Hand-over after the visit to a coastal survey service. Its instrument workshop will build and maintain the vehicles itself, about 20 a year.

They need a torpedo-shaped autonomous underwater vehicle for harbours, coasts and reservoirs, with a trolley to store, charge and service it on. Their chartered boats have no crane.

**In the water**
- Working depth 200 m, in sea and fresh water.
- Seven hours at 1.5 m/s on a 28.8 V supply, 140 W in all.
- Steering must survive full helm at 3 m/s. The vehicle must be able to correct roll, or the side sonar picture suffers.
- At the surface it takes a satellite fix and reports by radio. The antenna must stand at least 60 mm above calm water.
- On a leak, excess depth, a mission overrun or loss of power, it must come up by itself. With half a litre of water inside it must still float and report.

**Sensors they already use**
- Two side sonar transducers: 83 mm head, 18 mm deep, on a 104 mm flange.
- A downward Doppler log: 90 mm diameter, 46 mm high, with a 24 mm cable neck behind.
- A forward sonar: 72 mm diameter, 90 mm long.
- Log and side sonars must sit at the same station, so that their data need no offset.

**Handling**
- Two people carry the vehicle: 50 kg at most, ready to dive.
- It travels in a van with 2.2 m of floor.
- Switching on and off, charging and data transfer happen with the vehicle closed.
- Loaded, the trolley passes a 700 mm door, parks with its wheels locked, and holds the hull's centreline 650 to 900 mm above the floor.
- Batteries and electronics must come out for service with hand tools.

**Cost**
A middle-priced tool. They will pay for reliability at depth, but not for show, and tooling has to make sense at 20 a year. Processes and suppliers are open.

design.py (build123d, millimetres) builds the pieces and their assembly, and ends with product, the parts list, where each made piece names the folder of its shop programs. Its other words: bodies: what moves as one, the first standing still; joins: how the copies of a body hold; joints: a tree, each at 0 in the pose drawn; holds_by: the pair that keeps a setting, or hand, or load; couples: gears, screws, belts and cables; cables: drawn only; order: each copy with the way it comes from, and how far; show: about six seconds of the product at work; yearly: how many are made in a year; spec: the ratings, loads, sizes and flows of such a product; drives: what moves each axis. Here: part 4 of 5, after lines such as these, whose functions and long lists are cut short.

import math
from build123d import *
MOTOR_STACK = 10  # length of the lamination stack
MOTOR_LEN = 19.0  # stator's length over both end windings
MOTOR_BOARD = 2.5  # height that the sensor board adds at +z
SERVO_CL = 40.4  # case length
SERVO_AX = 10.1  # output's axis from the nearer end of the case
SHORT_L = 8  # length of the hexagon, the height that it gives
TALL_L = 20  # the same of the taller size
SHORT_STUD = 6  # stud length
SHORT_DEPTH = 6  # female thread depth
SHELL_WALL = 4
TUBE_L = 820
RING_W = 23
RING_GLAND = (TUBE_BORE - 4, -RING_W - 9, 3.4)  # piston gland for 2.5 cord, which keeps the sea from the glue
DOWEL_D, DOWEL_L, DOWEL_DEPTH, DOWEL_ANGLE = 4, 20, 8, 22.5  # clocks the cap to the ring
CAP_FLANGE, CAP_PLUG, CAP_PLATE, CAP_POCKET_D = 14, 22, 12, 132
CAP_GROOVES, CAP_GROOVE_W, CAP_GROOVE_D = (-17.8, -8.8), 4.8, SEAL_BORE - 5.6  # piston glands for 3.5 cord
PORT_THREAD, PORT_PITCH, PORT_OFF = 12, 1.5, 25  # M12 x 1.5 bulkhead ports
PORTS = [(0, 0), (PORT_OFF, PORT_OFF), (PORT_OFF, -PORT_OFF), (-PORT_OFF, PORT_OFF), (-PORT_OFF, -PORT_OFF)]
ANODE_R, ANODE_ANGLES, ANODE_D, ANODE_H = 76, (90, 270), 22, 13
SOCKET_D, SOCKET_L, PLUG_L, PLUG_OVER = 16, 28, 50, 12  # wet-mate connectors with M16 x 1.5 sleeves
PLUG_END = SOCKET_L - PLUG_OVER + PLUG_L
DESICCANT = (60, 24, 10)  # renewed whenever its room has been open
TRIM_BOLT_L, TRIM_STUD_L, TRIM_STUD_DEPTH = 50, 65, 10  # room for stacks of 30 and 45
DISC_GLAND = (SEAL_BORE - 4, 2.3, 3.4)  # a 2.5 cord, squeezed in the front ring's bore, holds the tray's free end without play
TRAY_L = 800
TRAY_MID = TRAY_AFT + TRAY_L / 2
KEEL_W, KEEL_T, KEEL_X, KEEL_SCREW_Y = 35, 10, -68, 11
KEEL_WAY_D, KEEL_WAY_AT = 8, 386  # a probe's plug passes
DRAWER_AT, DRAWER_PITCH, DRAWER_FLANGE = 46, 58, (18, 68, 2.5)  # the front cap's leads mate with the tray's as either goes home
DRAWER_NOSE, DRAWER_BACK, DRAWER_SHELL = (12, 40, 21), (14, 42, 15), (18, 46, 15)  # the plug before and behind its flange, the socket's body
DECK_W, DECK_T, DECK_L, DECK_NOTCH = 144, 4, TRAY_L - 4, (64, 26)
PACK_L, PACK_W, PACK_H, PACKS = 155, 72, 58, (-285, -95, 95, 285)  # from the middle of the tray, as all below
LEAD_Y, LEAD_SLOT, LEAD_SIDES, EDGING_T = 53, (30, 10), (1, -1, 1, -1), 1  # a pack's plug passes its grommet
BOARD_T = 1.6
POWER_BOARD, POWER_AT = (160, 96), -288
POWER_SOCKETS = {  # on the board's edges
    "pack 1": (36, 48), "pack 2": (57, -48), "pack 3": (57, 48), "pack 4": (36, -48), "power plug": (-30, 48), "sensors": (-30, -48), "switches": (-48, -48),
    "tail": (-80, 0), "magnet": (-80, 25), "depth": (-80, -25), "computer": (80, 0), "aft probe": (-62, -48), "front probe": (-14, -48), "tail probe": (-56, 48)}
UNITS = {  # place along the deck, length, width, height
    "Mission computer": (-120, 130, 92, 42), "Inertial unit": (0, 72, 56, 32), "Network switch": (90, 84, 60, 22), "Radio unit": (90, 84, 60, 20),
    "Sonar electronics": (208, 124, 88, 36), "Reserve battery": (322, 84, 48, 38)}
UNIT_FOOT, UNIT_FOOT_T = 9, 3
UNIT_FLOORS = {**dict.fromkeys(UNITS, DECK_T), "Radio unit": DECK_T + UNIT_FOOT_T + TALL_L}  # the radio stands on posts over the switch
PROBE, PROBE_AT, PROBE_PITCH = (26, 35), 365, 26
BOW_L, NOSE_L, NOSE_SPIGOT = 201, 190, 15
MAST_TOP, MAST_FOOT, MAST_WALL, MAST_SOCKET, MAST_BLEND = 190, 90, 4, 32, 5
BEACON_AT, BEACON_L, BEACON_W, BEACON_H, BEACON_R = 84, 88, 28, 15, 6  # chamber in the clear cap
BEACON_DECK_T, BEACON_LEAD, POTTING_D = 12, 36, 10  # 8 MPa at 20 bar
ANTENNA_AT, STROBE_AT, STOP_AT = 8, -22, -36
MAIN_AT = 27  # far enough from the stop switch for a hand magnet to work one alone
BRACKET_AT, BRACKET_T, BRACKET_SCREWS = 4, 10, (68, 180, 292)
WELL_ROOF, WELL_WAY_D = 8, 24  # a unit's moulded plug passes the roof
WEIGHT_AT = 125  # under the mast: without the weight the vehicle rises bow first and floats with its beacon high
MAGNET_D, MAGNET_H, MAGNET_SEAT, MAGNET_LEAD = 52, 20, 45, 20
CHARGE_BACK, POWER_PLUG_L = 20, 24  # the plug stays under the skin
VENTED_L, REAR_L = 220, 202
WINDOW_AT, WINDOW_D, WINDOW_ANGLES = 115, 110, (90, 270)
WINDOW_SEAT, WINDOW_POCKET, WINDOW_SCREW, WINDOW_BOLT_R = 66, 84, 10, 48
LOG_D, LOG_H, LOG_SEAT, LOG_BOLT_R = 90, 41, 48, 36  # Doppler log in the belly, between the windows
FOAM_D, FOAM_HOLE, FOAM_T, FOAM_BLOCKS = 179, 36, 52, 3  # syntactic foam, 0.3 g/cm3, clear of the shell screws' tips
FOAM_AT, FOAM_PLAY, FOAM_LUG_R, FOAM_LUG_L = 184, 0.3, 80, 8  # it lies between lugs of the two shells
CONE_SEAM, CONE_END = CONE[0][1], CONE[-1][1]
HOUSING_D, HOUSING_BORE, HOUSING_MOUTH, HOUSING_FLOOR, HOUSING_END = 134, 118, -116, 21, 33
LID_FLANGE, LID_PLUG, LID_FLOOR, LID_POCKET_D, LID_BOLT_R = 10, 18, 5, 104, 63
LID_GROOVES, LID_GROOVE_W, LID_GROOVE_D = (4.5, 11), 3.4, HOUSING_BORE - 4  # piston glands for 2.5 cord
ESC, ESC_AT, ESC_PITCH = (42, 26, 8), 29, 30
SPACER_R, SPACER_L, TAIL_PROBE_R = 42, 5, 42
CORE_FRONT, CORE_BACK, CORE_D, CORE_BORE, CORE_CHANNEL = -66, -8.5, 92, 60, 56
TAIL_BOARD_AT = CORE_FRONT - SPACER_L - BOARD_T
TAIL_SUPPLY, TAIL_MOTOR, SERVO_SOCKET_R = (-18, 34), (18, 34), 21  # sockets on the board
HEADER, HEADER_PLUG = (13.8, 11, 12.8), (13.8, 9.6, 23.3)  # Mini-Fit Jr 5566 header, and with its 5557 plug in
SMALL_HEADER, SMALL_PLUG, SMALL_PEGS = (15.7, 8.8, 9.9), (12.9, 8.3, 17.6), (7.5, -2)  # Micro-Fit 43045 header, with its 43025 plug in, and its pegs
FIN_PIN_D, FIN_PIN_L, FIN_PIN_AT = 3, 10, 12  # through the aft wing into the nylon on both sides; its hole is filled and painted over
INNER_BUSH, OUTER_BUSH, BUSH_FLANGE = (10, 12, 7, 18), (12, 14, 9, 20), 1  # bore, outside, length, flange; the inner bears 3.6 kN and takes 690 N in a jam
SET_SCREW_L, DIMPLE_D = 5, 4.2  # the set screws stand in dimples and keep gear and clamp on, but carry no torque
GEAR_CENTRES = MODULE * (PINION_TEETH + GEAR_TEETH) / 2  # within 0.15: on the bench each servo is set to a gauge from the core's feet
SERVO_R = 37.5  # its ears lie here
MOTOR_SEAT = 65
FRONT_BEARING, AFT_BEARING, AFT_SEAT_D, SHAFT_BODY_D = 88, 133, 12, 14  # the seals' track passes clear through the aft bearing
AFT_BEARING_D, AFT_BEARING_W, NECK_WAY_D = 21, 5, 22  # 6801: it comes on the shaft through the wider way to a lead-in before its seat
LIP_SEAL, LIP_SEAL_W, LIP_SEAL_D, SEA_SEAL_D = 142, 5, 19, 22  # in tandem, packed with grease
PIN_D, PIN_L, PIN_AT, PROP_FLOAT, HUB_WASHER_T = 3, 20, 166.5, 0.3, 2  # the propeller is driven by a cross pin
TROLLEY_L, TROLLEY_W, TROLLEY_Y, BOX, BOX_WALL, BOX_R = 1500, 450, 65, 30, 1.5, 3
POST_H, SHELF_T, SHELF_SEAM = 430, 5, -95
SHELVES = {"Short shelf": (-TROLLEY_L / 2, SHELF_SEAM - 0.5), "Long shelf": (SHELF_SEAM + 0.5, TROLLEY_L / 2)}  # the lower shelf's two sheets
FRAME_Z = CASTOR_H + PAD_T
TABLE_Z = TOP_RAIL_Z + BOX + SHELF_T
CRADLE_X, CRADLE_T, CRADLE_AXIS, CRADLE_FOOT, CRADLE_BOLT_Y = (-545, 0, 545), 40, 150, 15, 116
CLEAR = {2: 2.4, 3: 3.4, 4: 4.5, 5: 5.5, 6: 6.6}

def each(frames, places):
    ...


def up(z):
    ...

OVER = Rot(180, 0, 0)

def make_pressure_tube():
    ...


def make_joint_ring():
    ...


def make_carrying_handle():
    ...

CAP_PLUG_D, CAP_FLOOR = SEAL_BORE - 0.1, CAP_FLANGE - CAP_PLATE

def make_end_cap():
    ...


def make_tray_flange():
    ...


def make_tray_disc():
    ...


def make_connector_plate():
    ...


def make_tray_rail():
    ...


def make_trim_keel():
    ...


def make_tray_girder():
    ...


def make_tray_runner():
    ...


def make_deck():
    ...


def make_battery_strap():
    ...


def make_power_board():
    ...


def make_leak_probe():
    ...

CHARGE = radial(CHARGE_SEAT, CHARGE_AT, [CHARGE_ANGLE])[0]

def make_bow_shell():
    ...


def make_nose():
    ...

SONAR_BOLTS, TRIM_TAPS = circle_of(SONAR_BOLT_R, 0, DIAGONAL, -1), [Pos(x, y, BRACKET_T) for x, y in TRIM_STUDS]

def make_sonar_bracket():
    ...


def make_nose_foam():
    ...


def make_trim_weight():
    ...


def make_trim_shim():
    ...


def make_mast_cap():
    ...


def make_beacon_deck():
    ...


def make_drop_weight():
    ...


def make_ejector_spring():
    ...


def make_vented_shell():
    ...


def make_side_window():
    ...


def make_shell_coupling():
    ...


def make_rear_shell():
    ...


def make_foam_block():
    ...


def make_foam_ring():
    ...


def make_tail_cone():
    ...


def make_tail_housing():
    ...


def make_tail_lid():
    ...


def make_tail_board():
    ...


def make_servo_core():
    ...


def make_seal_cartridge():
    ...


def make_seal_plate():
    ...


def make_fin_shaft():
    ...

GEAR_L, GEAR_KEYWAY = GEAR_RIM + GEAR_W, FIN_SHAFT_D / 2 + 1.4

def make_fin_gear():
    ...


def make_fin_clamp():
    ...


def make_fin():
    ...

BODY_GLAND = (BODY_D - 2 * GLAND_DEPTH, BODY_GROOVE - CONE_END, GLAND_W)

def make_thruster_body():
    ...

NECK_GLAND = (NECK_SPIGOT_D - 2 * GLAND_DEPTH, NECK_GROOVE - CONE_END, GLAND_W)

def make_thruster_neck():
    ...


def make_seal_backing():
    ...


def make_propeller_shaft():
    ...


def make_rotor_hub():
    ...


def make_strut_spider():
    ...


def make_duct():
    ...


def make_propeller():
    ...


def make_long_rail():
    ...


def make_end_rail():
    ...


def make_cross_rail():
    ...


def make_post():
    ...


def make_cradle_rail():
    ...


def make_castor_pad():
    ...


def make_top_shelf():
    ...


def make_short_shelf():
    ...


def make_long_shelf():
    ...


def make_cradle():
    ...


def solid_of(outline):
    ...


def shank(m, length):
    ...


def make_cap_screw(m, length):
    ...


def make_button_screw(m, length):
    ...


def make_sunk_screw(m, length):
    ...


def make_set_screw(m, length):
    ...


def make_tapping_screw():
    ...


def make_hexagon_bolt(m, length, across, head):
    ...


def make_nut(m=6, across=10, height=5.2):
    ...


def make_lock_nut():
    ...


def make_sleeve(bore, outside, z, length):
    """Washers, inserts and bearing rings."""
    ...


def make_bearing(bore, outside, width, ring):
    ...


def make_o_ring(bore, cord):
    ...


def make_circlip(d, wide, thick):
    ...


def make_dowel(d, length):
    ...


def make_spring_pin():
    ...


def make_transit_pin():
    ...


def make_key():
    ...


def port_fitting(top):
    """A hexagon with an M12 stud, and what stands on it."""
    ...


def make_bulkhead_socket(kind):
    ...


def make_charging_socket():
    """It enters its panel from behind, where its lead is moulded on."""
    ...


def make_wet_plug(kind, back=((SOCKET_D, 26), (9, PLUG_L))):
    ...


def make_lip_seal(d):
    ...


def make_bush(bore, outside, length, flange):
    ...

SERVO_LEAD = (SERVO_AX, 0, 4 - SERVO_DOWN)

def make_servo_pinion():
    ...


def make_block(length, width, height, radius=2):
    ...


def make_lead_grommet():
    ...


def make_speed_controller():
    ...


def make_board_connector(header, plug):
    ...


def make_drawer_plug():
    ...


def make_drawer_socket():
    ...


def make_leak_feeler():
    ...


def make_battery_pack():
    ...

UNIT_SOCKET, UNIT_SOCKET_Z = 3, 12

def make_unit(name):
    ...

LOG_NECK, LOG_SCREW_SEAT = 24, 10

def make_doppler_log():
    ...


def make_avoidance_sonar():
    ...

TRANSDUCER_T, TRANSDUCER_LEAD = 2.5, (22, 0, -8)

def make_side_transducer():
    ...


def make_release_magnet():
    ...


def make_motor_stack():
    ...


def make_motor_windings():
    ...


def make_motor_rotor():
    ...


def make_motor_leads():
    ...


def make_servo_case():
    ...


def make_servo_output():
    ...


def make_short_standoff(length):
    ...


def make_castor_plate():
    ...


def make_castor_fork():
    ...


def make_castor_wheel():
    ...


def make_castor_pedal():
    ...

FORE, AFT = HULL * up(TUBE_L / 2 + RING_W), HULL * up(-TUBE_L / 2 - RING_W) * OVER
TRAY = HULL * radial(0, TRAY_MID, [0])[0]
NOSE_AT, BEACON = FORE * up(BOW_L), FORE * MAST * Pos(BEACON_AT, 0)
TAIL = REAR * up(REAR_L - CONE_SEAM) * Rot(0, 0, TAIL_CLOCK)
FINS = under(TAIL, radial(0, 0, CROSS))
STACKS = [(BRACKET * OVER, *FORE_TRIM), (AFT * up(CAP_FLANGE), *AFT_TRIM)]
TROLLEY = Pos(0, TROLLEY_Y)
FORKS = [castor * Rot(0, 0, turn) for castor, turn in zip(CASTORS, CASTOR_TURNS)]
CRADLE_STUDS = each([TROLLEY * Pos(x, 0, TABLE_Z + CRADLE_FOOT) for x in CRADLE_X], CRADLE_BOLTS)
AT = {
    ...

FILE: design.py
    "Top shelf": [TROLLEY * up(TABLE_Z - SHELF_T)], **{name: [TROLLEY * Pos(sum(ends) / 2, 0, FRAME_Z + BOX)] for name, ends in SHELVES.items()},
    "Cradle": [Pos(x, 0, TABLE_Z) * Location(Plane.YZ) for x in CRADLE_X],
    "Cradle washer": CRADLE_STUDS, "Cradle nut": each(CRADLE_STUDS, [up(1.6)]), "Cradle bolt": each(CRADLE_STUDS, [up(-CRADLE_FOOT - SHELF_T - BOX_WALL) * OVER]),
}


def copies(name, piece):
    return [place * piece for place in AT[name]]


if __name__ == "__main__":
    assembly = Compound(children=[
        *copies("Pressure tube", make_pressure_tube()),  # Pressure tube
        *copies("Joint ring", make_joint_ring()),  # Joint ring
        *copies("Carrying handle", make_carrying_handle()),  # Carrying handle
        *copies("Handle screw", make_button_screw(5, 12)),  # Handle screw
        *copies("Ring O-ring", make_o_ring(RING_GLAND[0], 2.5)),  # Ring O-ring
        *copies("Ring pin", make_spring_pin()),  # Ring pin
        *copies("Cap dowel", make_dowel(DOWEL_D, DOWEL_L)),  # Cap dowel
        *copies("End cap", make_end_cap()),  # End cap
        *copies("Cap screw", make_cap_screw(5, 25)),  # Cap screw
        *copies("Cap O-ring", make_o_ring(CAP_GROOVE_D, 3.5)),  # Cap O-ring
        *copies("Bulkhead socket", make_bulkhead_socket("Bulkhead")),  # Bulkhead socket
        *copies("Wet plug", make_wet_plug("Bulkhead")),  # Wet plug
        *copies("Transducer socket", make_bulkhead_socket("Transducer")),  # Transducer socket
        *copies("Transducer plug", make_wet_plug("Transducer")),  # Transducer plug
        *copies("Log socket", make_bulkhead_socket("Log")),  # Log socket
        *copies("Log plug", make_wet_plug("Log")),  # Log plug
        *copies("Magnet socket", make_bulkhead_socket("Magnet")),  # Magnet socket
        *copies("Magnet plug", make_wet_plug("Magnet")),  # Magnet plug
        *copies("Mast socket", make_bulkhead_socket("Mast")),  # Mast socket
        *copies("Mast plug", make_wet_plug("Mast")),  # Mast plug
        *copies("Shore socket", make_bulkhead_socket("Shore")),  # Shore socket
        *copies("Shore plug", make_wet_plug("Shore")),  # Shore plug
        *copies("Charging socket", make_charging_socket()),  # Charging socket
        *copies("Socket nut", make_nut(SOCKET_D, 24, 8)),  # Socket nut
        *copies("Power plug", make_wet_plug("Shore", [(18, POWER_PLUG_L)])),  # Power plug
        *copies("Depth sensor", port_fitting([(17, 0), (17, 22), (6, 22), (6, 18), (0, 18)])),  # Depth sensor
        *copies("Vacuum plug", port_fitting([(14, 0), (14, 14), (0, 14)])),  # Vacuum plug
        *copies("Anode", make_sleeve(CLEAR[6], ANODE_D, 0, ANODE_H)),  # Anode
        *copies("Anode screw", make_cap_screw(6, 20)),  # Anode screw
        *copies("Connector plate", make_connector_plate()),  # Connector plate
        *copies("Connector screw", make_button_screw(4, 12)),  # Connector screw
        *copies("Drawer socket", make_drawer_socket()),  # Drawer socket
        *copies("Socket screw", make_cap_screw(3, 6)),  # Socket screw
        *copies("Drawer plug", make_drawer_plug()),  # Drawer plug
        *copies("Plug screw", make_cap_screw(3, 10)),  # Plug screw
        *copies("Tray flange", make_tray_flange()),  # Tray flange
        *copies("Tray disc", make_tray_disc()),  # Tray disc
        *copies("Disc O-ring", make_o_ring(DISC_GLAND[0], 2.5)),  # Disc O-ring
        *copies("Tray screw", make_sunk_screw(5, 16)),  # Tray screw
        *copies("Tray bolt", make_cap_screw(4, 16)),  # Tray bolt
        *copies("Tray rail", make_tray_rail()),  # Tray rail
        *copies("Trim keel", make_trim_keel()),  # Trim keel
        *copies("Tray girder", make_tray_girder()),  # Tray girder
        *copies("Girder screw", make_button_screw(4, 10)),  # Girder screw
        *copies("Desiccant", make_block(*DESICCANT, 4)),  # Desiccant
        *copies("Tray runner", make_tray_runner()),  # Tray runner
        *copies("Runner screw", make_sunk_screw(3, 16)),  # Runner screw
        *copies("Deck", make_deck()),  # Deck
        *copies("Deck screw", make_button_screw(4, 12)),  # Deck screw
        *copies("Lead grommet", make_lead_grommet()),  # Lead grommet
        *copies("Battery pack", make_battery_pack()),  # Battery pack
        *copies("Pack pad", make_block(PACK_L - 5, PACK_W - 2, 3)),  # Pack pad
        *copies("Battery strap", make_battery_strap()),  # Battery strap
        *copies("Strap screw", make_button_screw(4, 6)),  # Strap screw
        *copies("Power board", make_power_board()),  # Power board
        *copies("Board post", make_short_standoff(SHORT_L)),  # Board post
        *copies("Tall post", make_short_standoff(TALL_L)),  # Tall post
        *copies("Leak probe", make_leak_probe()),  # Leak probe
        *copies("Leak feeler", make_leak_feeler()),  # Leak feeler
        *copies("Board screw", make_button_screw(3, 6)),  # Board screw
        *copies("Mission computer", make_unit("Mission computer")),  # Mission computer
        *copies("Inertial unit", make_unit("Inertial unit")),  # Inertial unit
        *copies("Network switch", make_unit("Network switch")),  # Network switch
        *copies("Radio unit", make_unit("Radio unit")),  # Radio unit
        *copies("Sonar electronics", make_unit("Sonar electronics")),  # Sonar electronics
        *copies("Reserve battery", make_unit("Reserve battery")),  # Reserve battery
        *copies("Unit screw", make_cap_screw(3, 6)),  # Unit screw
        *copies("Bow shell", make_bow_shell()),  # Bow shell
        *copies("Bow screw", make_sunk_screw(5, 12)),  # Bow screw
        *copies("Nose", make_nose()),  # Nose
        *copies("Seam washer", make_sleeve(5.3, 15, 0, 1)),  # Seam washer
        *copies("Seam screw", make_button_screw(5, 12)),  # Seam screw
        *copies("Large insert", make_sleeve(5, 6, -7, 7)),  # Large insert
        *copies("Small insert", make_sleeve(4, 5, -6, 6)),  # Small insert
        *copies("Mast cap", make_mast_cap()),  # Mast cap
        *copies("Mast screw", make_sunk_screw(3, 10)),  # Mast screw
        *copies("Beacon deck", make_beacon_deck()),  # Beacon deck
        *copies("Antenna", make_block(30, 26, 9)),  # Antenna
        *copies("Strobe", make_block(10, 18, 10, 4)),  # Strobe
        *copies("Stop switch", make_block(6, 20, 6, 1)),  # Stop switch
        *copies("Main switch", make_block(6, 20, 6, 1)),  # Main switch
        *copies("Lead potting", make_sleeve(5, POTTING_D - 0.05, 0, BEACON_DECK_T)),  # Lead potting
        *copies("Sonar bracket", make_sonar_bracket()),  # Sonar bracket
        *copies("Bracket screw", make_sunk_screw(4, 20)),  # Bracket screw
        *copies("Avoidance sonar", make_avoidance_sonar()),  # Avoidance sonar
        *copies("Sonar screw", make_cap_screw(4, 16)),  # Sonar screw
        *copies("Nose foam", make_nose_foam()),  # Nose foam
        *copies("Foam washer", make_sleeve(4.3, 12, 0, 1)),  # Foam washer
        *copies("Foam screw", make_cap_screw(4, 60)),  # Foam screw
        *copies("Trim weight", make_trim_weight()),  # Trim weight
        *copies("Trim shim", make_trim_shim()),  # Trim shim
        *copies("Trim screw", make_hexagon_bolt(6, TRIM_BOLT_L, 10, 4)),  # Trim screw
        *copies("Trim stud", solid_of(shank(6, TRIM_STUD_L) + [(6, 0), (0, 0)])),  # Trim stud
        *copies("Trim nut", make_lock_nut()),  # Trim nut
        *copies("Doppler log", make_doppler_log()),  # Doppler log
        *copies("Log screw", make_cap_screw(4, 16)),  # Log screw
        *copies("Vented shell", make_vented_shell()),  # Vented shell
        *copies("Side window", make_side_window()),  # Side window
        *copies("Side transducer", make_side_transducer()),  # Side transducer
        *copies("Window screw", make_button_screw(4, 10)),  # Window screw
        *copies("Transducer screw", make_tapping_screw()),  # Transducer screw
        *copies("Release magnet", make_release_magnet()),  # Release magnet
        *copies("Magnet screw", make_cap_screw(5, 20)),  # Magnet screw
        *copies("Drop weight", make_drop_weight()),  # Drop weight
        *copies("Ejector spring", make_ejector_spring()),  # Ejector spring
        *copies("Transit pin", make_transit_pin()),  # Transit pin
        *copies("Foam block", make_foam_block()),  # Foam block
        *copies("Foam ring", make_foam_ring()),  # Foam ring
        *copies("Shell coupling", make_shell_coupling()),  # Shell coupling
        *copies("Rear shell", make_rear_shell()),  # Rear shell
        *copies("Shell screw", make_sunk_screw(4, 10)),  # Shell screw
        *copies("Tail cone", make_tail_cone()),  # Tail cone
        *copies("Tail housing", make_tail_housing()),  # Tail housing
        *copies("Housing screw", make_cap_screw(4, 12)),  # Housing screw
        *copies("Tail lid", make_tail_lid()),  # Tail lid
        *copies("Lid screw", make_cap_screw(4, 20)),  # Lid screw
        *copies("Lid O-ring", make_o_ring(LID_GROOVE_D, 2.5)),  # Lid O-ring
        *copies("Speed controller", make_speed_controller()),  # Speed controller
        *copies("Controller screw", make_cap_screw(3, 16)),  # Controller screw
        *copies("Board spacer", make_sleeve(4.3, 8, 0, SPACER_L)),  # Board spacer
        *copies("Spacer screw", make_button_screw(4, 16)),  # Spacer screw
        *copies("Tail board", make_tail_board()),  # Tail board
        *copies("Board connector", make_board_connector(HEADER, HEADER_PLUG)),  # Board connector
        *copies("Controller connector", make_board_connector(SMALL_HEADER, SMALL_PLUG)),  # Controller connector
        *copies("Servo core", make_servo_core()),  # Servo core
        *copies("Core screw", make_cap_screw(4, 50)),  # Core screw
        *copies("Servo", make_servo_case()),  # Servo
        *copies("Servo screw", make_button_screw(4, 10)),  # Servo screw
        *copies("Servo output", make_servo_output()),  # Servo output
        *copies("Servo pinion", make_servo_pinion()),  # Servo pinion
        *copies("Pinion screw", make_button_screw(3, 6)),  # Pinion screw
        *copies("Seal cartridge", make_seal_cartridge()),  # Seal cartridge
        *copies("Seat O-ring", make_o_ring(26, 1.5)),  # Seat O-ring
        *copies("Shaft O-ring", make_o_ring(11.5, 1.5)),  # Shaft O-ring
        *copies("Seal plate", make_seal_plate()),  # Seal plate
        *copies("Plate screw", make_sunk_screw(2, 6)),  # Plate screw
        *copies("Inner bush", make_bush(*INNER_BUSH)),  # Inner bush
        *copies("Outer bush", make_bush(*OUTER_BUSH)),  # Outer bush
        *copies("Fin shaft", make_fin_shaft()),  # Fin shaft
        *copies("Fin gear", make_fin_gear()),  # Fin gear
        *copies("Gear screw", make_set_screw(4, SET_SCREW_L)),  # Gear screw
        *copies("Fin", make_fin()),  # Fin
        *copies("Fin clamp", make_fin_clamp()),  # Fin clamp
        *copies("Clamp screw", make_set_screw(4, SET_SCREW_L)),  # Clamp screw
        *copies("Fin pin", make_dowel(FIN_PIN_D, FIN_PIN_L)),  # Fin pin
        *copies("Thruster body", make_thruster_body()),  # Thruster body
        *copies("Body screw", make_cap_screw(4, 12)),  # Body screw
        *copies("Body O-ring", make_o_ring(BODY_GLAND[0], 2)),  # Body O-ring
        *copies("Thruster neck", make_thruster_neck()),  # Thruster neck
        *copies("Neck screw", make_cap_screw(3, 10)),  # Neck screw
        *copies("Stem screw", make_cap_screw(2, 3)),  # Stem screw
        *copies("Neck O-ring", make_o_ring(NECK_GLAND[0], 2)),  # Neck O-ring
        *copies("Motor stator", make_motor_stack()),  # Motor stator
        *copies("Motor windings", make_motor_windings()),  # Motor windings
        *copies("Motor leads", make_motor_leads()),  # Motor leads
        *copies("Motor rotor", make_motor_rotor()),  # Motor rotor
        *copies("Rotor hub", make_rotor_hub()),  # Rotor hub
        *copies("Key", make_key()),  # Key
        *copies("Hub washer", make_sleeve(3.2, 16, 0, HUB_WASHER_T)),  # Hub washer
        *copies("Hub screw", make_cap_screw(3, 12)),  # Hub screw
        *copies("Propeller shaft", make_propeller_shaft()),  # Propeller shaft
        *copies("Front bearing inner", make_bearing(10, 26, 8, "inner")),  # Front bearing inner
        *copies("Front bearing outer", make_bearing(10, 26, 8, "outer")),  # Front bearing outer
        *copies("Aft bearing inner", make_bearing(AFT_SEAT_D, AFT_BEARING_D, AFT_BEARING_W, "inner")),  # Aft bearing inner
        *copies("Aft bearing outer", make_bearing(AFT_SEAT_D, AFT_BEARING_D, AFT_BEARING_W, "outer")),  # Aft bearing outer
        *copies("Bearing circlip", make_circlip(27.2, 2.8, 1.2)),  # Bearing circlip
        *copies("Lip seal", make_lip_seal(LIP_SEAL_D)),  # Lip seal
        *copies("Seal backing", make_seal_backing()),  # Seal backing
        *copies("Sea lip seal", make_lip_seal(SEA_SEAL_D)),  # Sea lip seal
        *copies("Seal circlip", make_circlip(23, 2.5, 1)),  # Seal circlip
        *copies("Strut spider", make_strut_spider()),  # Strut spider
        *copies("Spider screw", make_set_screw(4, 6)),  # Spider screw
        *copies("Duct", make_duct()),  # Duct
        *copies("Duct screw", make_sunk_screw(3, 12)),  # Duct screw
        *copies("Propeller", make_propeller()),  # Propeller
        *copies("Drive pin", make_dowel(PIN_D, PIN_L)),  # Drive pin
        *copies("Propeller washer", make_sleeve(4.3, 12, 0, 1)),  # Propeller washer
        *copies("Propeller screw", make_cap_screw(4, 12)),  # Propeller screw
        *copies("Long rail", make_long_rail()),  # Long rail
        *copies("End rail", make_end_rail()),  # End rail
        *copies("Cross rail", make_cross_rail()),  # Cross rail
        *copies("Cradle rail", make_cradle_rail()),  # Cradle rail
        *copies("Post", make_post()),  # Post
        *copies("Castor pad", make_castor_pad()),  # Castor pad
        *copies("Castor plate", make_castor_plate()),  # Castor plate
        *copies("Castor fork", make_castor_fork()),  # Castor fork
        *copies("Castor pedal", make_castor_pedal()),  # Castor pedal
        *copies("Castor wheel", make_castor_wheel()),  # Castor wheel
        *copies("Castor bolt", make_hexagon_bolt(8, 10, 13, 5.3)),  # Castor bolt
        *copies("Top shelf", make_top_shelf()),  # Top shelf
        *copies("Short shelf", make_short_shelf()),  # Short shelf
        *copies("Long shelf", make_long_shelf()),  # Long shelf
        *copies("Cradle", make_cradle()),  # Cradle
        *copies("Cradle washer", make_sleeve(6.4, 12, 0, 1.6)),  # Cradle washer
        *copies("Cradle nut", make_nut()),  # Cradle nut
        *copies("Cradle bolt", make_cap_screw(6, 40)),  # Cradle bolt
    ])


# ---- The product
ALU, STAINLESS, STEEL, ACETAL, NYLON = "aluminium 6061-T6", "stainless steel 316", "mild steel S235", "acetal (POM)", "PA12"
RED, GREY, BLACK, ZINC = "#ee4218 paint", "#77787a anodised aluminium", "#1c1b1a anodised aluminium", "#c3c9cc paint"


def made(name, material, finish, **more):
    return {"folder": name.lower().replace(" ", "_"), "material": material, "finish": finish, **more}


def unit(name, material, finish, grams, **more):
    return {"bought": name, "material": material, "finish": finish, "grams": grams, **more}


def stainless(size):
    return {"bought": size, "material": STAINLESS, "finish": "stainless steel"}


def point(frame, *xyz):
    return [round(v, 3) for v in (frame * Pos(*xyz)).position]


def way(frame, x=0, y=0, z=1):
    return [round(v, 6) + 0 for v in ((frame * Pos(x, y, z)).position - frame.position).normalized()]


def thread(male, d, pitch, z0, z1, place=Pos()):
    x, y, _ = place.position
    return {"male": male, "d": d, "pitch": pitch, "from": [x, y, z0], "to": [x, y, z1]}


def named(name, *numbers):
    """Those copies of a piece, or all of them."""
    return [f"{name}-{k}" for k in numbers or range(1, len(AT[name]) + 1)]


def put(name, *numbers, along=(0, 0, 1), travel=40):
    """Steps that bring these copies in along one of their own axes; those from one side share a step."""
    steps = {}
    for copy in named(name, *numbers):
        steps.setdefault(tuple(way(AT[name][int(copy.rpartition("-")[2]) - 1], *along)), []).append(copy)
    return [{"put": batch, "from": list(side), "travel": travel} for side, batch in steps.items()]


def first(*names):
    return [{"put": list(names)}]


def together(names, side, travel):
    return [{"put": names, "from": side, "travel": travel}]


def group(name, *steps):
    return {"group": name, "steps": [step for some in steps for step in some]}


def pairs(a, b, kind):
    return [[one, other, kind] for one, other in zip(a, b * len(a) if len(b) == 1 else b)]


def cable(d, finish, frame, *stations):
    """Each station: a point in that frame and the cable's direction there."""
    return {"d": d, "finish": finish, "through": [["hull", point(frame, *s[:3]), way(frame, *s[3:])] for s in stations]}


STUD, SLEEVE = thread(True, PORT_THREAD, PORT_PITCH, 0, -CAP_PLATE), thread(False, SOCKET_D, 1.5, 0, PLUG_OVER)
SOCKET_THREADS = [STUD, thread(True, SOCKET_D, 1.5, SOCKET_L, SOCKET_L - PLUG_OVER)]
FIN_NAMES = ("upper rudder", "port elevator", "lower rudder", "starboard elevator")
BACK, AHEAD, ASTERN, ABOVE, BELOW = (0, 0, -1), [1, 0, 0], [-1, 0, 0], [0, 0, 1], [0, 0, -1]


def bearing(name, k, side, travel):
    return together([f"{name} inner-{k}", f"{name} outer-{k}"], side, travel)


def cartridge(k):
    return group(f"cartridge {k}", first(f"Seal cartridge-{k}"), put("Shaft O-ring", 2 * k - 1, along=BACK, travel=15), put("Shaft O-ring", 2 * k, travel=20),
                 put("Inner bush", k, travel=10), put("Outer bush", k, travel=15), put("Fin shaft", k, travel=45), put("Seal plate", k, travel=35),
                 put("Plate screw", 3 * k - 2, 3 * k - 1, 3 * k, travel=10), put("Key", k + 1, travel=10))


def window(k):
    return group(f"window {k}", first(f"Side window-{k}"), put("Small insert", 3 + 2 * k, 4 + 2 * k, travel=10), put("Side transducer", k, along=BACK, travel=25),
                 put("Transducer screw", *range(4 * k - 3, 4 * k + 1), travel=12))


def cap(k, *fittings):
    return group(f"cap {k}", first(f"End cap-{k}"), put("Cap O-ring", 2 * k, along=BACK), put("Cap O-ring", 2 * k - 1, along=BACK), put("Bulkhead socket", k), *fittings,
                 put("Anode", 2 * k - 1, 2 * k), put("Anode screw", 2 * k - 1, 2 * k))


def ring(k):
    return group(f"ring {k}", first(f"Joint ring-{k}"), put("Cap dowel", k), put("Ring pin", k, travel=50), put("Ring O-ring", k, along=BACK))


def ballast(k):
    """The plates of one stack, then its shims."""
    def numbers(kind):
        counts = [stack[kind] for stack in STACKS]
        return range(sum(counts[:k - 1]) + 1, sum(counts[:k]) + 1)

    return [step for name, kind in (("Trim weight", 1), ("Trim shim", 2)) for n in numbers(kind) for step in put(name, n, travel=100)]


def lower_shelf(name, side):
    """It is tipped up on its long edge and drawn out between the end posts."""
    return [{"put": named(name), "turn": {"at": point(AT[name][0], 0, -TROLLEY_W / 2, 20), "axis": AHEAD, "angle": 45}, "path": [[0, 30, 10], [side * 900, 0, 0]]}]


def castor_bolt(k):
    """It is slid in beside the fork and run up with a spanner."""
    fork = FORKS[k // 4]
    side = math.copysign(1, (fork.inverse() * AT["Castor bolt"][k]).position.Y)
    return {"put": [f"Castor bolt-{k + 1}"], "path": [[0, 0, -12], [60 * v for v in way(fork, 0, side, 0)], [0, 0, -100]]}


ORDER = [
    *first("Cross rail-1", *named("End rail", 1, 2)), *together(["Long rail-1"], [0, -1, 0], 40), *together(["Long rail-2"], [0, 1, 0], 40), *put("Castor pad", along=BACK), *put("Post"),
    *put("Long rail", 3, 4), *put("End rail", 3, 4), *put("Cradle rail"),
    *[step for k in range(1, 5) for step in together([f"Castor {part}-{k}" for part in ("plate", "fork", "wheel", "pedal")], BELOW, 20)], *[castor_bolt(k) for k in range(16)],
    *lower_shelf("Short shelf", -1), *lower_shelf("Long shelf", 1), *put("Top shelf"), *put("Cradle", along=(0, 1, 0)), *put("Cradle bolt", travel=75),
    *[{"put": named(name), "path": [[0, 0, 24], [40, 0, 0]]} for name in ("Cradle washer", "Cradle nut")],

    group("connector", first("Connector plate-1"), put("Drawer socket"), put("Socket screw")),
    cap(1, put("Mast socket"), put("Shore socket"), put("Magnet socket"), put("Vacuum plug", 1), together(["@connector"], ASTERN, 30), put("Connector screw")),
    group("deck", first("Deck-1"), put("Lead grommet", travel=10), put("Pack pad"), put("Battery pack", along=BACK), put("Battery strap", along=BACK, travel=70),
          put("Strap screw", travel=10), put("Board post"), put("Power board"),
          put("Board screw", *range(1, 7)), *[put(name) for name in UNITS if name != "Radio unit"], put("Tall post", 1, 2, 3, 4), put("Radio unit"), put("Unit screw")),
    group("disc", first("Tray disc-1"), put("Drawer plug", along=BACK), put("Plug screw"), put("Disc O-ring")),
    *[group(f"probe {k}", first(f"Leak probe-{k}"), put("Leak feeler", k)) for k in (1, 2)],
    group("tray", first("Tray flange-1"), together(named("Tray rail"), AHEAD, 40), put("Trim keel", along=(1, 0, 0)), put("Tray screw", 1, 2, 3, 4),
          put("Tray girder", along=(1, 0, 0), travel=TRAY_L), put("Girder screw", travel=12), put("Tray runner"), put("Runner screw"),
          *[together([f"@probe {k}"], way(TRAY, *BACK), 20) for k in (1, 2)], put("Board screw", 7, 8, 9, 10), together(["@deck"], way(TRAY), 100), put("Deck screw"),
          together(["@disc"], AHEAD, 40), put("Tray screw", 5, 6, 7, 8), put("Desiccant", 1, 2, travel=20)),
    cap(2, put("Transducer socket"), put("Log socket"), put("Depth sensor"), put("Trim stud"), together(["@tray"], AHEAD, 40),
        [{"put": [bolt], "path": [[20, 0, 0], [40 * v for v in way(place, 1, 0, 0)]]} for bolt, place in zip(named("Tray bolt"), AT["Tray bolt"])]),
    ring(1), ring(2),

    group("shaft", first("Propeller shaft-1"), bearing("Aft bearing", 1, ASTERN, 60), bearing("Front bearing", 1, AHEAD, 50)),  # each is pressed home by its inner ring
    group("neck", first("Thruster neck-1"), together(["@shaft"], AHEAD, 110),  # pressed in by the front bearing's outer ring
          put("Bearing circlip", along=BACK), put("Lip seal", travel=50), put("Seal backing", travel=50), put("Sea lip seal"), put("Seal circlip"), put("Key", 1, travel=10),
          put("Neck O-ring", along=BACK, travel=45)),
    group("rotor", first("Rotor hub-1"), put("Motor rotor", travel=20)),
    group("thruster", first("Thruster body-1"), together(["Motor stator-1", "Motor windings-1", "Motor leads-1"], AHEAD, 55), together(["@neck"], ASTERN, 50), put("Neck screw"), together(["@rotor"], AHEAD, 70), put("Hub washer"), put("Hub screw", travel=45),
          put("Body O-ring", along=BACK), put("Stem screw", travel=8)),
    group("housing", first("Tail housing-1"), together(["@thruster"], ASTERN, 20), put("Body screw"), put("Seat O-ring", travel=10)),
    *[cartridge(k) for k in range(1, 5)],
    group("tail board", first("Tail board-1"), put("Board connector"), put("Controller connector")),
    group("servo core", first("Servo core-1"), *[together([f"Servo-{k}", f"Servo output-{k}"], way(fin), 35) for k, fin in enumerate(FINS, 1)], put("Servo screw", travel=12),
          put("Servo pinion", travel=10), put("Pinion screw", travel=10), put("Board spacer"), together(["@tail board"], AHEAD, 20), put("Spacer screw")),
    group("lid", first("Tail lid-1"), put("Lid O-ring", 1), put("Lid O-ring", 2), put("Bulkhead socket", 3), put("Vacuum plug", 2), put("Anode", 5), put("Anode screw", 5),
          put("Speed controller"), put("Controller screw"), put("Desiccant", 3), put("Tall post", 5, 6), put("Leak probe", 3), put("Board screw", 11, 12)),
    *[group(f"fin {k}", first(f"Fin-{k}"), put("Fin clamp", k, along=BACK, travel=30), put("Fin pin", k, travel=15)) for k in range(1, 5)],
    group("tail", first("Tail cone-1"), put("Small insert", *range(9, 21), travel=10), together(["@housing"], AHEAD, 280), put("Housing screw", travel=60),
          *[together([f"@cartridge {k}"], way(fin), 55) for k, fin in enumerate(FINS, 1)],
          [{"put": [f"Fin gear-{k}"], "path": [[-(GEAR_L + 1) * v for v in way(fin)], [150, 0, 0]]} for k, fin in enumerate(FINS, 1)], put("Gear screw", travel=10),
          together(["@servo core"], AHEAD, 145), put("Core screw", travel=150), together(["@lid"], AHEAD, 40), put("Lid screw"), put("Wet plug", 3),
          *[together([f"@fin {k}"], way(fin), 30) for k, fin in enumerate(FINS, 1)], put("Clamp screw", travel=8),
          put("Strut spider", travel=50), put("Spider screw", travel=8), put("Drive pin", travel=20), put("Propeller"), put("Propeller washer", travel=20), put("Propeller screw"), put("Duct", travel=60), put("Duct screw", travel=15)),

    window(1), window(2),
    group("vented shell", first("Vented shell-1"), put("Small insert", 1, 2, 3, 4, travel=60), *[together([f"@window {k}"], way(place), 55) for k, place in enumerate(AT["Side window"], 1)],
          put("Window screw", travel=12), put("Doppler log", travel=80), put("Log screw", travel=60)),
    group("stern", first("Rear shell-1"), put("Shell coupling", along=BACK, travel=70), put("Foam ring", along=BACK, travel=210), *[put("Foam block", k, along=BACK, travel=160) for k in range(FOAM_BLOCKS, 0, -1)],
          together(["@vented shell"], AHEAD, 60), put("Shell screw", *range(1, 7), travel=15), together(["@tail"], ASTERN, 130), put("Shell screw", *range(7, 15), travel=15)),
    group("beacon deck", first("Beacon deck-1"), put("Antenna"), put("Strobe"), put("Stop switch"), put("Main switch"), [{"put": ["Lead potting-1"], "in_place": "poured"}]),
    group("beacon", first("Mast cap-1"), together(["@beacon deck"], way(BEACON, *BACK), 55)),
    group("bow shell", first("Bow shell-1"), put("Large insert", 5, travel=60), put("Release magnet", travel=60), put("Magnet screw", travel=60),
          put("Charging socket", along=BACK), put("Socket nut", travel=50), together(["@beacon"], way(BEACON), 40), put("Mast screw", travel=15)),
    group("sonar", first("Sonar bracket-1"), put("Avoidance sonar"), put("Sonar screw"), put("Trim screw", travel=70),
          put("Nose foam", travel=100), put("Foam washer"), put("Foam screw", travel=70)),
    group("nose", first("Nose-1"), put("Large insert", 1, 2, 3, 4, travel=10), together(["@sonar"], ASTERN, 130), put("Bracket screw", travel=25), ballast(1), put("Trim nut", 1, 2)),
    group("vehicle", first("Pressure tube-1"), together(["@ring 1"], AHEAD, 50), together(["@ring 2"], ASTERN, 50), put("Carrying handle", along=(0, 1, 0)), put("Handle screw", travel=20), together(["@cap 2"], ASTERN, 880), together(["@cap 1"], AHEAD, 40), put("Cap screw"),
          ballast(2), put("Trim nut", 3, 4), put("Wet plug", 2), put("Transducer plug"), put("Log plug"), together(["@stern"], ASTERN, 100),
          put("Seam washer", *range(5, 11), travel=5), put("Seam screw", *range(5, 11), travel=15),
          together(["@bow shell"], AHEAD, 160), put("Bow screw", travel=15), put("Wet plug", 1, travel=180), *[put(f"{kind} plug", travel=180) for kind in ("Magnet", "Mast", "Shore")],
          together(["@nose"], AHEAD, 50), put("Seam washer", 1, 2, 3, 4, travel=5), put("Seam screw", 1, 2, 3, 4, travel=15),
          put("Ejector spring"), put("Drop weight"), put("Transit pin", travel=120), put("Power plug")),
    *together(["@vehicle"], ABOVE, 120),
]


def at_board(socket):
    """The contacts in a socket of the power board and the way out of it, in the tray's frame."""
    x, y = POWER_SOCKETS[socket]
    out = (math.copysign(1, x), 0) if abs(x) == POWER_BOARD[0] / 2 else (0, math.copysign(1, y))
    return (POWER_AT + x - 7 * out[0], y - 7 * out[1], DECK_T + SHORT_L + 5, *out, 0)


def at_unit(name, x, side):
    """A socket on a unit's side, or with side 0 on the end that x points to."""
    place, length, width, _ = UNITS[name]
    if side:
        return (place + x, side * (width / 2 + UNIT_SOCKET), UNIT_FLOORS[name] + UNIT_SOCKET_Z, 0, side, 0)
    return (place + x * (length / 2 - UNIT_FOOT + UNIT_SOCKET), 0, UNIT_FLOORS[name] + UNIT_SOCKET_Z, x, 0, 0)


def at_cap(port):
    """The dry side of a port in the aft cap."""
    z, y = PORTS[port]
    return (-TUBE_L / 2 - RING_W - CAP_FLOOR - TRAY_MID, y, z, 1, 0, 0)


def at_drawer(y):
    """The back of the drawer plug."""
    return (TRAY_L / 2 - DRAWER_BACK[2], y, DRAWER_AT, -1, 0, 0)


def into(station):
    return (*station[:3], *[-v for v in station[3:]])


def lane(y, z, x0, x1):
    """A straight run along the deck's edge."""
    return [(x, y, z, math.copysign(1, x1 - x0), 0, 0) for x in (x0, x1)]


def coil(r, start, end, z0, z1):
    """A service loop wound about z, between two angles."""
    n = round((end - start) / 60)
    rise = (z1 - z0) / math.radians(end - start) / r
    turns = [(math.radians(start + (end - start) * k / n), z0 + (z1 - z0) * k / n) for k in range(n + 1)]
    return [(r * math.cos(a), r * math.sin(a), z, -math.sin(a), math.cos(a), rise) for a, z in turns]


def from_cap(port, y, z, to):
    """From an upper port through the tray's flange and along a lane."""
    side = math.copysign(1, y)
    return [at_cap(port), (-398, side * 26, PORT_OFF, 1, side * 0.6, 0.3), *lane(y, z, -335, to)]


def from_low_port(port):
    """Up through the notch in the deck's end."""
    y = PORTS[port][1]
    return [at_cap(port), (-406, y, -21, 1, 0, 0.4), (-388, y, 0, 0.2, 0, 1)]


def from_drawer(way_out, y, z, to):
    """Past the reserve battery and along a lane."""
    side = math.copysign(1, y)
    return [at_drawer(way_out), (360, side * 35, (DRAWER_AT + z) / 2 + 4, -1, side * 1.2, (z - DRAWER_AT) / 40), *lane(y, z, 325, to)]


def from_pack(k, side, z):
    x, socket = PACKS[k - 1], at_board(f"pack {k}")
    heading = math.copysign(1, socket[0] - x)
    run = lane(side * 66, z, x + heading * 20, socket[0] - heading * 19) if heading < 0 else [(x + 18, side * 63, z, 1, 0, 0)]
    return [(x, side * PACK_W / 2, -18, 0, side, 0), (x, side * LEAD_Y, -1, 0, 0, 1), *run, into(socket)]


def from_probe(end):
    """Up through the keel and the notch in the deck's end."""
    x, low = end * KEEL_WAY_AT, KEEL_X - KEEL_T / 2 - BOARD_T - 2
    return [(end * (PROBE_AT + PROBE[0] / 2), 0, low, end, 0, 0), (x, 0, KEEL_X, 0, 0, 1), (x, -12, -12, 0, -0.2, 1), (x, -15, 6, 0, -0.3, 1)]


def wet(port):
    return (*PORTS[port], CAP_FLANGE + PLUG_END, 0, 0, 1)


def spare_turn(x, y, z, r, at=(0, 0), hand=1):
    """A loop that lies toward (x, y) in a cable that runs along z, so that its shell can be drawn off and unplugged."""
    turns = [(math.radians(a), hand * (a / 36 - 5)) for a in range(0, 361, 90)]
    return [(at[0] + x * r * (1 - math.cos(a)) - y * aside, at[1] + y * r * (1 - math.cos(a)) + x * aside, z + r * math.sin(a), x * math.sin(a), y * math.sin(a), math.cos(a)) for a, aside in turns]


def servo_lead(fin):
    """Forward between two servos, through the board's hole and back into its socket."""
    start, corner, hole, socket = (SERVO_AX - GEAR_CENTRES, 0, SERVO_R + SERVO_LEAD[2]), 15, 6.5, SERVO_SOCKET_R / math.sqrt(2)
    return cable(1.5, "red plastic", fin, (*start, 1, 0, 0), (CORE_BACK - 1, corner / 2, corner, 0, 1, 0), (start[0], corner, corner, -1, 0, 0), (start[0] - SERVO_CL, corner, corner, -1, 0, 0),
                 (TAIL_BOARD_AT, hole, hole, -1, 0, 0), (TAIL_BOARD_AT - 18, 11, 11, 0, 1, 1), (TAIL_BOARD_AT - 10, socket, socket, 1, 0, 0))


def header_top(header, plug, aside):
    """Where a lead enters a plug on the tail board."""
    return (header[1] + aside, header[0], TAIL_BOARD_AT - plug[2], 0, 0, 1)


LID_INSIDE, WINDINGS = HOUSING_MOUTH - LID_FLANGE + CAP_PLATE, MOTOR_SEAT - (MOTOR_LEN + MOTOR_STACK) / 2
ESC_TOP, TAIL_PROBE = HOUSING_MOUTH + LID_FLOOR + ESC[2], HOUSING_MOUTH + LID_FLOOR + TALL_L + BOARD_T + 2

# Supply rails and what hangs on them
# 28.8 V, 40 Ah: four 8S packs -> a 20 A fuse each -> power board. The vehicle is on while the power plug is in the charging socket and the main switch in the mast is closed.
# 33.6 V, 3 A: the shore cable takes the power plug's place -> front cap -> 5 A fuse -> diode -> packs. It also carries Ethernet to the network switch.
# 28.8 V, 15 A: fuse -> main relay -> aft cap -> tail cable, with RS-485 -> tail board -> speed controller (20 A) -> motor phases (5.5 A, 15 A peak) and Hall lead.
#     The stop switch in the mast lies in the relay's coil: it stops propeller and fins, and leaves computer and magnet on.
# 7.4 V, 5 A each: four converters on the tail board -> a servo each (3.9 A at stall), its potentiometer inside, its lead crimped to a 10 A plug.
# 5 V, 0.5 A: a converter of its own on the tail board -> the controller that gives the pulses for servos and throttle.
# 12 V, 4 A: 4 A fuse -> converter on the power board -> four fused outlets: 3 A to the computer (inertial unit, reserve battery's charger); 3 A to the sonar electronics
#     (network switch, Doppler log, avoidance sonar, side transducers); 0.1 A to the three leak probes; 0.5 A through a transistor to the release magnet.
# 3.3 V, 20 mA: regulator on the power board -> supervisor and depth sensor. The supervisor opens the relay and drops the weight at 220 m, at the mission's timeout,
#     or when the computer's heartbeat stops. Under 30 kohm on any leak probe for 4 s does both through transistors of its own, and the weight also drops when power fails.
#     The transit pin keeps the weight in on deck: it is drawn after switching on, and put back before switching off.
# 7.2 V, 1.5 A: reserve battery, latched on and off by the computer -> strobe, and radio unit (GNSS, Iridium beacon, Wi-Fi), whose coaxial lead runs to the antenna in the mast.
# No drive has a brake, and there is no fan.
# The runs along the deck are laced into two looms and tied to it; the ties are left out
CABLES = [
    *[cable(5, "red rubber", TRAY, *from_pack(k, side, z)) for k, side, z in zip((1, 2, 3, 4), LEAD_SIDES, (17, 17, 19, 25))],
    cable(7, "red rubber", TRAY, at_cap(0), into(at_board("tail"))),
    cable(3, "blue plastic", TRAY, *from_low_port(3), (-384, 40, 8, 0.3, 1, 0), *lane(66, 8, -362, 165), into(at_unit("Sonar electronics", -24, 1))),
    cable(3, "grey plastic", TRAY, *from_low_port(4), into(at_board("depth"))),
    cable(2, "yellow plastic", TRAY, *from_probe(-1), (-380, -34, 28, 0.4, -1, 0.3), (-361, -60, 22, 1, 0, -0.3), into(at_board("aft probe"))),
    cable(2, "yellow plastic", TRAY, *from_probe(1), (372, -34, 30, -1, -1, 0.3), *lane(-58, 40, 335, -280), into(at_board("front probe"))),
    cable(2, "yellow plastic", TRAY, at_cap(0), (-396, 14, 20, 1, 0.7, 0.7), (-357, 60, 26, 1, 0, -0.3), into(at_board("tail probe"))),
    *[cable(4, "grey plastic", TRAY, *from_cap(port, side * 71, 11, 172), into(at_unit("Sonar electronics", -12, side))) for port, side in ((1, 1), (2, -1))],
    cable(5, "black rubber", TRAY, at_board("computer"), into(at_unit("Mission computer", -1, 0))),
    cable(3, "grey plastic", TRAY, at_unit("Mission computer", 1, 0), into(at_unit("Inertial unit", -1, 0))),
    cable(3, "blue plastic", TRAY, at_unit("Mission computer", 20, 1), *lane(60, 14, -88, 50), into(at_unit("Network switch", -14, 1))),
    cable(3, "red rubber", TRAY, at_board("sensors"), *lane(-68, 32, -296, 160), into(at_unit("Sonar electronics", -24, -1))),
    cable(4, "blue plastic", TRAY, at_unit("Network switch", 1, 0), into(at_unit("Sonar electronics", -1, 0))),
    cable(3, "black rubber", TRAY, at_unit("Mission computer", -10, 1), *lane(57, 42, -100, 290), into(at_unit("Reserve battery", -5, 1))),
    cable(3, "black rubber", TRAY, at_unit("Reserve battery", -5, -1), *lane(-52, 32, 290, 125), into(at_unit("Radio unit", 14, -1))),
    cable(3, "blue plastic", TRAY, at_unit("Radio unit", -1, 0), (43, 0, 27.5, 0, 0, -1), into(at_unit("Network switch", -1, 0))),
    cable(4, "red rubber", TRAY, *from_drawer(17, 66, 34, -295), into(at_board("power plug"))),
    cable(3, "grey plastic", TRAY, *from_drawer(12, 62, 16, 245), into(at_unit("Sonar electronics", 20, 1))),
    cable(3, "black rubber", TRAY, *from_drawer(7, 51, 26, -356), (-377, 34, 21, 0, -1, -0.3), into(at_board("magnet"))),
    cable(2, "black rubber", TRAY, at_drawer(0), into(at_unit("Reserve battery", 1, 0))),
    cable(3, "blue plastic", TRAY, *from_drawer(-7, -58, 24, 128), into(at_unit("Network switch", 14, -1))),
    cable(2, "red rubber", TRAY, *from_drawer(-12, -56, 46, -310), into(at_board("switches"))),
    cable(3, "black plastic", TRAY, *from_drawer(-17, -64, 38, 108), into(at_unit("Radio unit", -10, -1))),

    *[cable(3, "black rubber", FORE, (*PORTS[port], CAP_FLOOR, 0, 0, -1), (DRAWER_AT - DRAWER_SHELL[0] / 2, y, 9 - CAP_PLUG, 1, 0, 0)) for port, y in ((0, -5), (1, 19), (2, -19), (3, 5))],
    cable(6, "black rubber", FORE, wet(0), *spare_turn(0, -1, 140, 30), (0, 0, BOW_L + BRACKET_AT + BRACKET_T - 20, 0, 0, 1)),
    cable(5, "black rubber", FORE, wet(1), (70, 0, BEACON_AT + BEACON_LEAD, 1, 0, 0), (MAST_TOP, 0, BEACON_AT + BEACON_LEAD, 1, 0, 0)),
    *[cable(1.2, "red plastic", BEACON, (BEACON_LEAD, y / 4, 0, 0, 0, 1), (24, y, 12.5, -1, 0, 0), (x + 6, y, 13, -1, 0, 0), (x, y, top, 0, 0, -1)) for x, y, top in ((STROBE_AT, 5, 10), (STOP_AT, -5, 6))],
    cable(1.2, "red plastic", BEACON, (BEACON_LEAD + 1.5, 0, 0, 0, 0, 1), (33, 7, 9, -1, 0.5, 0), (MAIN_AT, 8, 6, 0, 0, -1)),
    cable(1.2, "black plastic", BEACON, (BEACON_LEAD, 0, 0, 0, 0, 1), (MAIN_AT + 3, 0, 7.5, -1, 0, 0), (ANTENNA_AT + 15, 0, 7.5, -1, 0, 0)),
    cable(4, "black rubber", FORE, wet(3), (-17, 10, WEIGHT_AT, 0, -0.4, 1), *[(x, 0, WEIGHT_AT + MAGNET_LEAD, -1, 0, 0) for x in (WELL_ROOF - MAGNET_SEAT, -MAGNET_SEAT)]),
    cable(6, "black rubber", FORE, wet(2), (0, -30, 102, -1, -0.2, 0), (*point(CHARGE, SOCKET_D / 2, 0, 7 - CHARGE_BACK - SHELL_WALL), 0, 0, -1)),
    cable(9, "black rubber", AFT, wet(0), *spare_turn(1, 0, 130, 35), (0, 0, FOAM_AT - 6, 0, 0, 1), (0, 0, VENTED_L + REAR_L - CONE_SEAM + HOUSING_MOUTH - LID_FLANGE - PLUG_END, 0, 0, 1)),
    *[cable(5, "black rubber", AFT, wet(port), *spare_turn(1, 0, 92, 24, (PORT_OFF, side * (PORT_OFF + 5)), side), (0, side * (WINDOW_SEAT + TRANSDUCER_LEAD[2]), WINDOW_AT + TRANSDUCER_LEAD[0], 0, 0, 1))
      for port, side in ((1, 1), (2, -1))],
    cable(5, "black rubber", AFT, wet(3), *spare_turn(0, -1, 102, 22, (10 - PORT_OFF, PORT_OFF + 5)), (LOG_NECK - LOG_SEAT - 7, 6.5, WINDOW_AT, 0, -1, 0)),

    # The lid's leads lie in a spare turn, so that they are plugged in with the lid held off
    *[cable(2.5, finish, TAIL, (2 - y, y, LID_INSIDE, 0, 0, 1), *coil(25 - y, 30 + 10 * y, 270, ESC_TOP + 3.5, ESC_TOP + 3.5), (26 - y, -22 + y, ESC_TOP + 3.5, 1, 0.3, 0), header_top(TAIL_SUPPLY, HEADER_PLUG, -y))
      for finish, y in (("red rubber", 1.5), ("black rubber", -1.5))],
    *[cable(2.5, finish, TAIL, (x - 8, ESC_AT + 3 - x, ESC_TOP, 0, 0, 1), *coil(25 - x, 135, 345, ESC_TOP + 7.5, ESC_TOP + 7.5), header_top(TAIL_MOTOR, SMALL_PLUG, -x))
      for finish, x in (("red rubber", 1.5), ("black rubber", -1.5))],
    cable(2, "yellow plastic", TAIL, (-2, 0, LID_INSIDE, 0, 0, 1), (PROBE[0] / 2 - TAIL_PROBE_R, 0, TAIL_PROBE, -1, 0, 0)),
    *[cable(d, finish, TAIL, (y, ESC_AT - 9, ESC_TOP, 0, -0.6, 1), (0, y, TAIL_BOARD_AT - 2, 0, 0, 1), (0, y, -19, 0, 0, 1), *slack, (*end, 0, 0, 1))
      for d, finish, y, slack, end in ((5, "black rubber", 4, coil(22, 60, 510, 0, 17), (-25, 4.4, WINDINGS - 15)),  # coiled, so that the lid comes off
                                       (2.5, "grey plastic", -4, coil(13, -60, 660, -6, 30), (25.5, 0, WINDINGS - MOTOR_BOARD)))],
    *[servo_lead(fin) for fin in FINS],
]

product = {
    "name": "Portable torpedo-shaped autonomous underwater vehicle, on its trolley",
    "yearly": 20,
    "pieces": {
        "Pressure tube": made("Pressure tube", ALU, "#f28a12 paint"),
        "Joint ring": made("Joint ring", ALU, GREY),
        "Carrying handle": made("Carrying handle", "aluminium 5052-H32", GREY),
        "Handle screw": stainless("ISO7380 M5x12"),
        "Ring O-ring": {"bought": "ORING 180x2.5", "material": "rubber NBR"},
        "Ring pin": unit("slotted spring pin ISO 8752 2 x 10, stainless", STAINLESS, "stainless steel", 0.15),
        "Cap dowel": stainless("ISO2338 4x20"),
        "End cap": made("End cap", ALU, GREY),
        "Cap screw": stainless("ISO4762 M5x25"),
        "Cap O-ring": {"bought": "ORING 155x3.5", "material": "rubber NBR"},
        "Bulkhead socket": unit("wet-mate bulkhead connector, 8 pins, 300 V 20 A, M12x1.5 with face O-ring", "stainless steel 316", "stainless steel", 45, threads=SOCKET_THREADS),
        "Wet plug": unit("wet-mate cable plug, 8 pins, 300 V 20 A, with locking sleeve", "acetal (POM)", "black plastic", 25, threads=[SLEEVE]),
        "Transducer socket": unit("wet-mate bulkhead connector, 3 pins, 300 V 5 A, M12x1.5 with face O-ring", "stainless steel 316", "stainless steel", 45, threads=SOCKET_THREADS),
        "Transducer plug": unit("wet-mate cable plug, 3 pins, 300 V 5 A, with locking sleeve", "acetal (POM)", "black plastic", 25, threads=[SLEEVE]),
        "Log socket": unit("wet-mate bulkhead connector, 6 pins, 300 V 5 A, M12x1.5 with face O-ring", "stainless steel 316", "stainless steel", 45, threads=SOCKET_THREADS),
        "Log plug": unit("wet-mate cable plug, 6 pins, 300 V 5 A, with locking sleeve", "acetal (POM)", "black plastic", 25, threads=[SLEEVE]),
        "Magnet socket": unit("wet-mate bulkhead connector, 2 pins, 300 V 5 A, M12x1.5 with face O-ring", "stainless steel 316", "stainless steel", 45, threads=SOCKET_THREADS),
        "Magnet plug": unit("wet-mate cable plug, 2 pins, 300 V 5 A, with locking sleeve", "acetal (POM)", "black plastic", 25, threads=[SLEEVE]),
        "Mast socket": unit("underwater bulkhead connector, 50 ohm coax and 6 pins, 30 bar, M12x1.5 with face O-ring", "stainless steel 316", "stainless steel", 45, threads=SOCKET_THREADS),
        "Mast plug": unit("underwater cable plug, 50 ohm coax and 6 pins, with locking sleeve", "acetal (POM)", "black plastic", 25, threads=[SLEEVE]),
        "Shore socket": unit("wet-mate bulkhead connector, 12 pins, power and Ethernet, 300 V 5 A, M12x1.5 with face O-ring", "stainless steel 316", "stainless steel", 45, threads=SOCKET_THREADS),
        "Shore plug": unit("wet-mate cable plug, 12 pins, 300 V 5 A, with locking sleeve", "acetal (POM)", "black plastic", 25, threads=[SLEEVE]),
        "Charging socket": unit("wet-mate panel connector, 12 pins, power and Ethernet, 300 V 5 A, M16x1.5, moulded on its lead", "stainless steel 316", "stainless steel", 55,
                                threads=[thread(True, SOCKET_D, 1.5, SOCKET_L, 0)]),
        "Socket nut": unit("thin nut ISO 8675 M16x1.5, stainless", "stainless steel 316", "stainless steel", 19, threads=[thread(False, SOCKET_D, 1.5, 0, 8)]),
        "Power plug": unit("wet-mate shorting plug, 12 pins, with locking sleeve", "acetal (POM)", "red plastic", 15, threads=[SLEEVE]),
        "Depth sensor": unit("depth sensor 30 bar, I2C, 3.3 V, M12x1.5 with face O-ring", "stainless steel 316", "stainless steel", 50, threads=[STUD]),
        "Vacuum plug": unit("vacuum and relief plug, M12x1.5 with face O-ring", "aluminium", "#b02020 anodised aluminium", 12, threads=[STUD]),
        "Anode": unit("zinc anode 22 x 13", "zinc", "zinc", 32),
        "Anode screw": stainless("ISO4762 M6x20"),
        "Connector plate": made("Connector plate", ALU, "aluminium"),
        "Connector screw": stainless("ISO7380 M4x12"),
        "Drawer socket": unit("blind-mate drawer socket, 32 contacts of 5 A and one coax", "PBT", "black plastic", 24),
        "Socket screw": stainless("ISO4762 M3x6"),
        "Drawer plug": unit("blind-mate drawer plug, 32 contacts of 5 A and one coax, its insert floating 1.5 mm", "PBT", "black plastic", 28),
        "Plug screw": stainless("ISO4762 M3x10"),
        "Tray flange": made("Tray flange", ALU, "aluminium"),
        "Tray disc": made("Tray disc", ACETAL, "white plastic"),
        "Disc O-ring": {"bought": "ORING 155x2.5", "material": "rubber NBR"},
        "Tray screw": stainless("ISO10642 M5x16"),
        "Tray bolt": stainless("ISO4762 M4x16"),
        "Tray rail": made("Tray rail", ALU, "aluminium"),
        "Trim keel": made("Trim keel", ALU, "aluminium"),
        "Tray girder": made("Tray girder", "aluminium 5052-H32", "aluminium"),
        "Girder screw": stainless("ISO7380 M4x10"),
        "Desiccant": unit("self-adhesive desiccant pack, 10 g", "silica gel in a fleece", "white plastic", 11),
        "Tray runner": made("Tray runner", "HDPE", "white plastic"),
        "Runner screw": stainless("ISO10642 M3x16"),
        "Deck": made("Deck", ALU, "aluminium"),
        "Deck screw": stainless("ISO7380 M4x12"),
        "Lead grommet": unit("oval rubber grommet for a 30 x 10 slot, 4 mm panel", "rubber", "black rubber", 0.7),
        "Battery pack": unit("lithium-ion battery pack 8S3P, 28.8 V 10 Ah, with protection board and thermistor", "cells in a sleeve", "blue plastic", 1300),
        "Pack pad": unit("self-adhesive foam pad 150 x 70 x 3", "foam", "black rubber", 5),
        "Battery strap": made("Battery strap", "aluminium 5052-H32", "aluminium"),
        "Strap screw": stainless("ISO7380 M4x6"),
        "Power board": made("Power board", "FR4", "green"),
        "Board post": unit("male-female hexagon standoff M3 x 8 + 6, 5.5 across flats, brass", "brass", "brass", 1.8, threads=[thread(True, 3, 0.5, -0.75, -SHORT_STUD), thread(False, 3, 0.5, SHORT_L, SHORT_L - SHORT_DEPTH)]),
        "Tall post": unit("male-female hexagon standoff M3 x 20 + 6, 5.5 across flats, brass", "brass", "brass", 4.4, threads=[thread(True, 3, 0.5, -0.75, -SHORT_STUD), thread(False, 3, 0.5, TALL_L, TALL_L - SHORT_DEPTH)]),
        "Leak probe": made("Leak probe", "FR4", "green"),
        "Leak feeler": unit("water sensing strip, two gilded tracks on polyimide, 6 x 0.3", "polyimide", "#b8741a plastic", 0.2, flexible=True),
        "Board screw": stainless("ISO7380 M3x6"),
        "Mission computer": unit("fanless embedded computer 12 V 15 W", "aluminium", "#222222 anodised aluminium", 550),
        "Inertial unit": unit("inertial unit with compass 12 V 2 W", "aluminium", "#d87018 anodised aluminium", 180),
        "Network switch": unit("Ethernet switch, 5 ports, 12 V 2 W", "aluminium", "dark grey paint", 110),
        "Radio unit": unit("GNSS receiver, Iridium beacon and Wi-Fi radio with one antenna port, 7.2 V, 8 W peak", "aluminium", "aluminium", 120),
        "Sonar electronics": unit("sonar and acoustic modem electronics 12 V 12 W", "aluminium", "aluminium", 420),
        "Reserve battery": unit("backup supply, lithium-ion 7.2 V 3.4 Ah, with protection board, thermistor, 12 V charger, fuse and latching output switch", "cells in a case", "yellow plastic", 170),
        "Unit screw": stainless("ISO4762 M3x6"),
        "Bow shell": made("Bow shell", NYLON, RED),
        "Bow screw": stainless("ISO10642 M5x12"),
        "Nose": made("Nose", NYLON, RED),
        "Seam washer": unit("large washer ISO7093 M5, 15 x 1, stainless", "stainless steel 316", "stainless steel", 1.2),
        "Seam screw": stainless("ISO7380 M5x12"),
        "Large insert": stainless("INSERT M5x7"),
        "Small insert": stainless("INSERT M4x6"),
        "Mast cap": made("Mast cap", "acrylic", "clear"),
        "Mast screw": stainless("ISO10642 M3x10"),
        "Beacon deck": made("Beacon deck", "acrylic", "white plastic"),
        "Antenna": unit("GNSS, Iridium and Wi-Fi patch antenna, passive, 50 ohm", "ceramic", "light grey plastic", 28),
        "Strobe": unit("LED strobe module 7.2 V 1 W", "polycarbonate", "dark grey plastic", 4),
        "Stop switch": unit("latching reed switch, potted, worked by a hand magnet, 60 V 0.5 A", "epoxy", "light grey plastic", 2),
        "Main switch": unit("latching reed switch, potted, worked by a hand magnet, 60 V 0.5 A", "epoxy", "light grey plastic", 2),
        "Lead potting": unit("polyurethane potting compound", "polyurethane resin", "black plastic", 1),
        "Sonar bracket": made("Sonar bracket", ACETAL, "white plastic"),
        "Bracket screw": stainless("ISO10642 M4x20"),
        "Avoidance sonar": unit("forward avoidance sonar 675 kHz, 12 V 4 W, 300 m", "polyurethane and aluminium", "black plastic", 560, threads=[thread(False, 4, 0.7, 0, 8, p) for p in SONAR_BOLTS]),
        "Sonar screw": stainless("ISO4762 M4x16"),
        "Nose foam": made("Nose foam", "foam", "#e6dfc4 plastic"),
        "Foam washer": unit("large washer ISO7093 M4, 12 x 1, stainless", "stainless steel 316", "stainless steel", 0.8),
        "Foam screw": stainless("ISO4762 M4x60"),
        "Trim weight": made("Trim weight", STAINLESS, "stainless steel"),
        "Trim shim": made("Trim shim", STAINLESS, "stainless steel"),
        "Trim screw": stainless("ISO4017 M6x50"),
        "Trim stud": stainless("ROD M6x65"),
        "Trim nut": stainless("ISO7040 M6"),
        "Doppler log": unit("Doppler velocity log 1 MHz, 12 V 4 W, 300 m", "acetal and titanium", "black plastic", 540),
        "Log screw": stainless("ISO4762 M4x16"),
        "Vented shell": made("Vented shell", NYLON, RED),
        "Side window": made("Side window", NYLON, "white plastic"),
        "Side transducer": unit("potted sonar transducer, 83 mm, flanged, 300 m", "polyurethane and ceramic", "black plastic", 260),
        "Window screw": stainless("ISO7380 M4x10"),
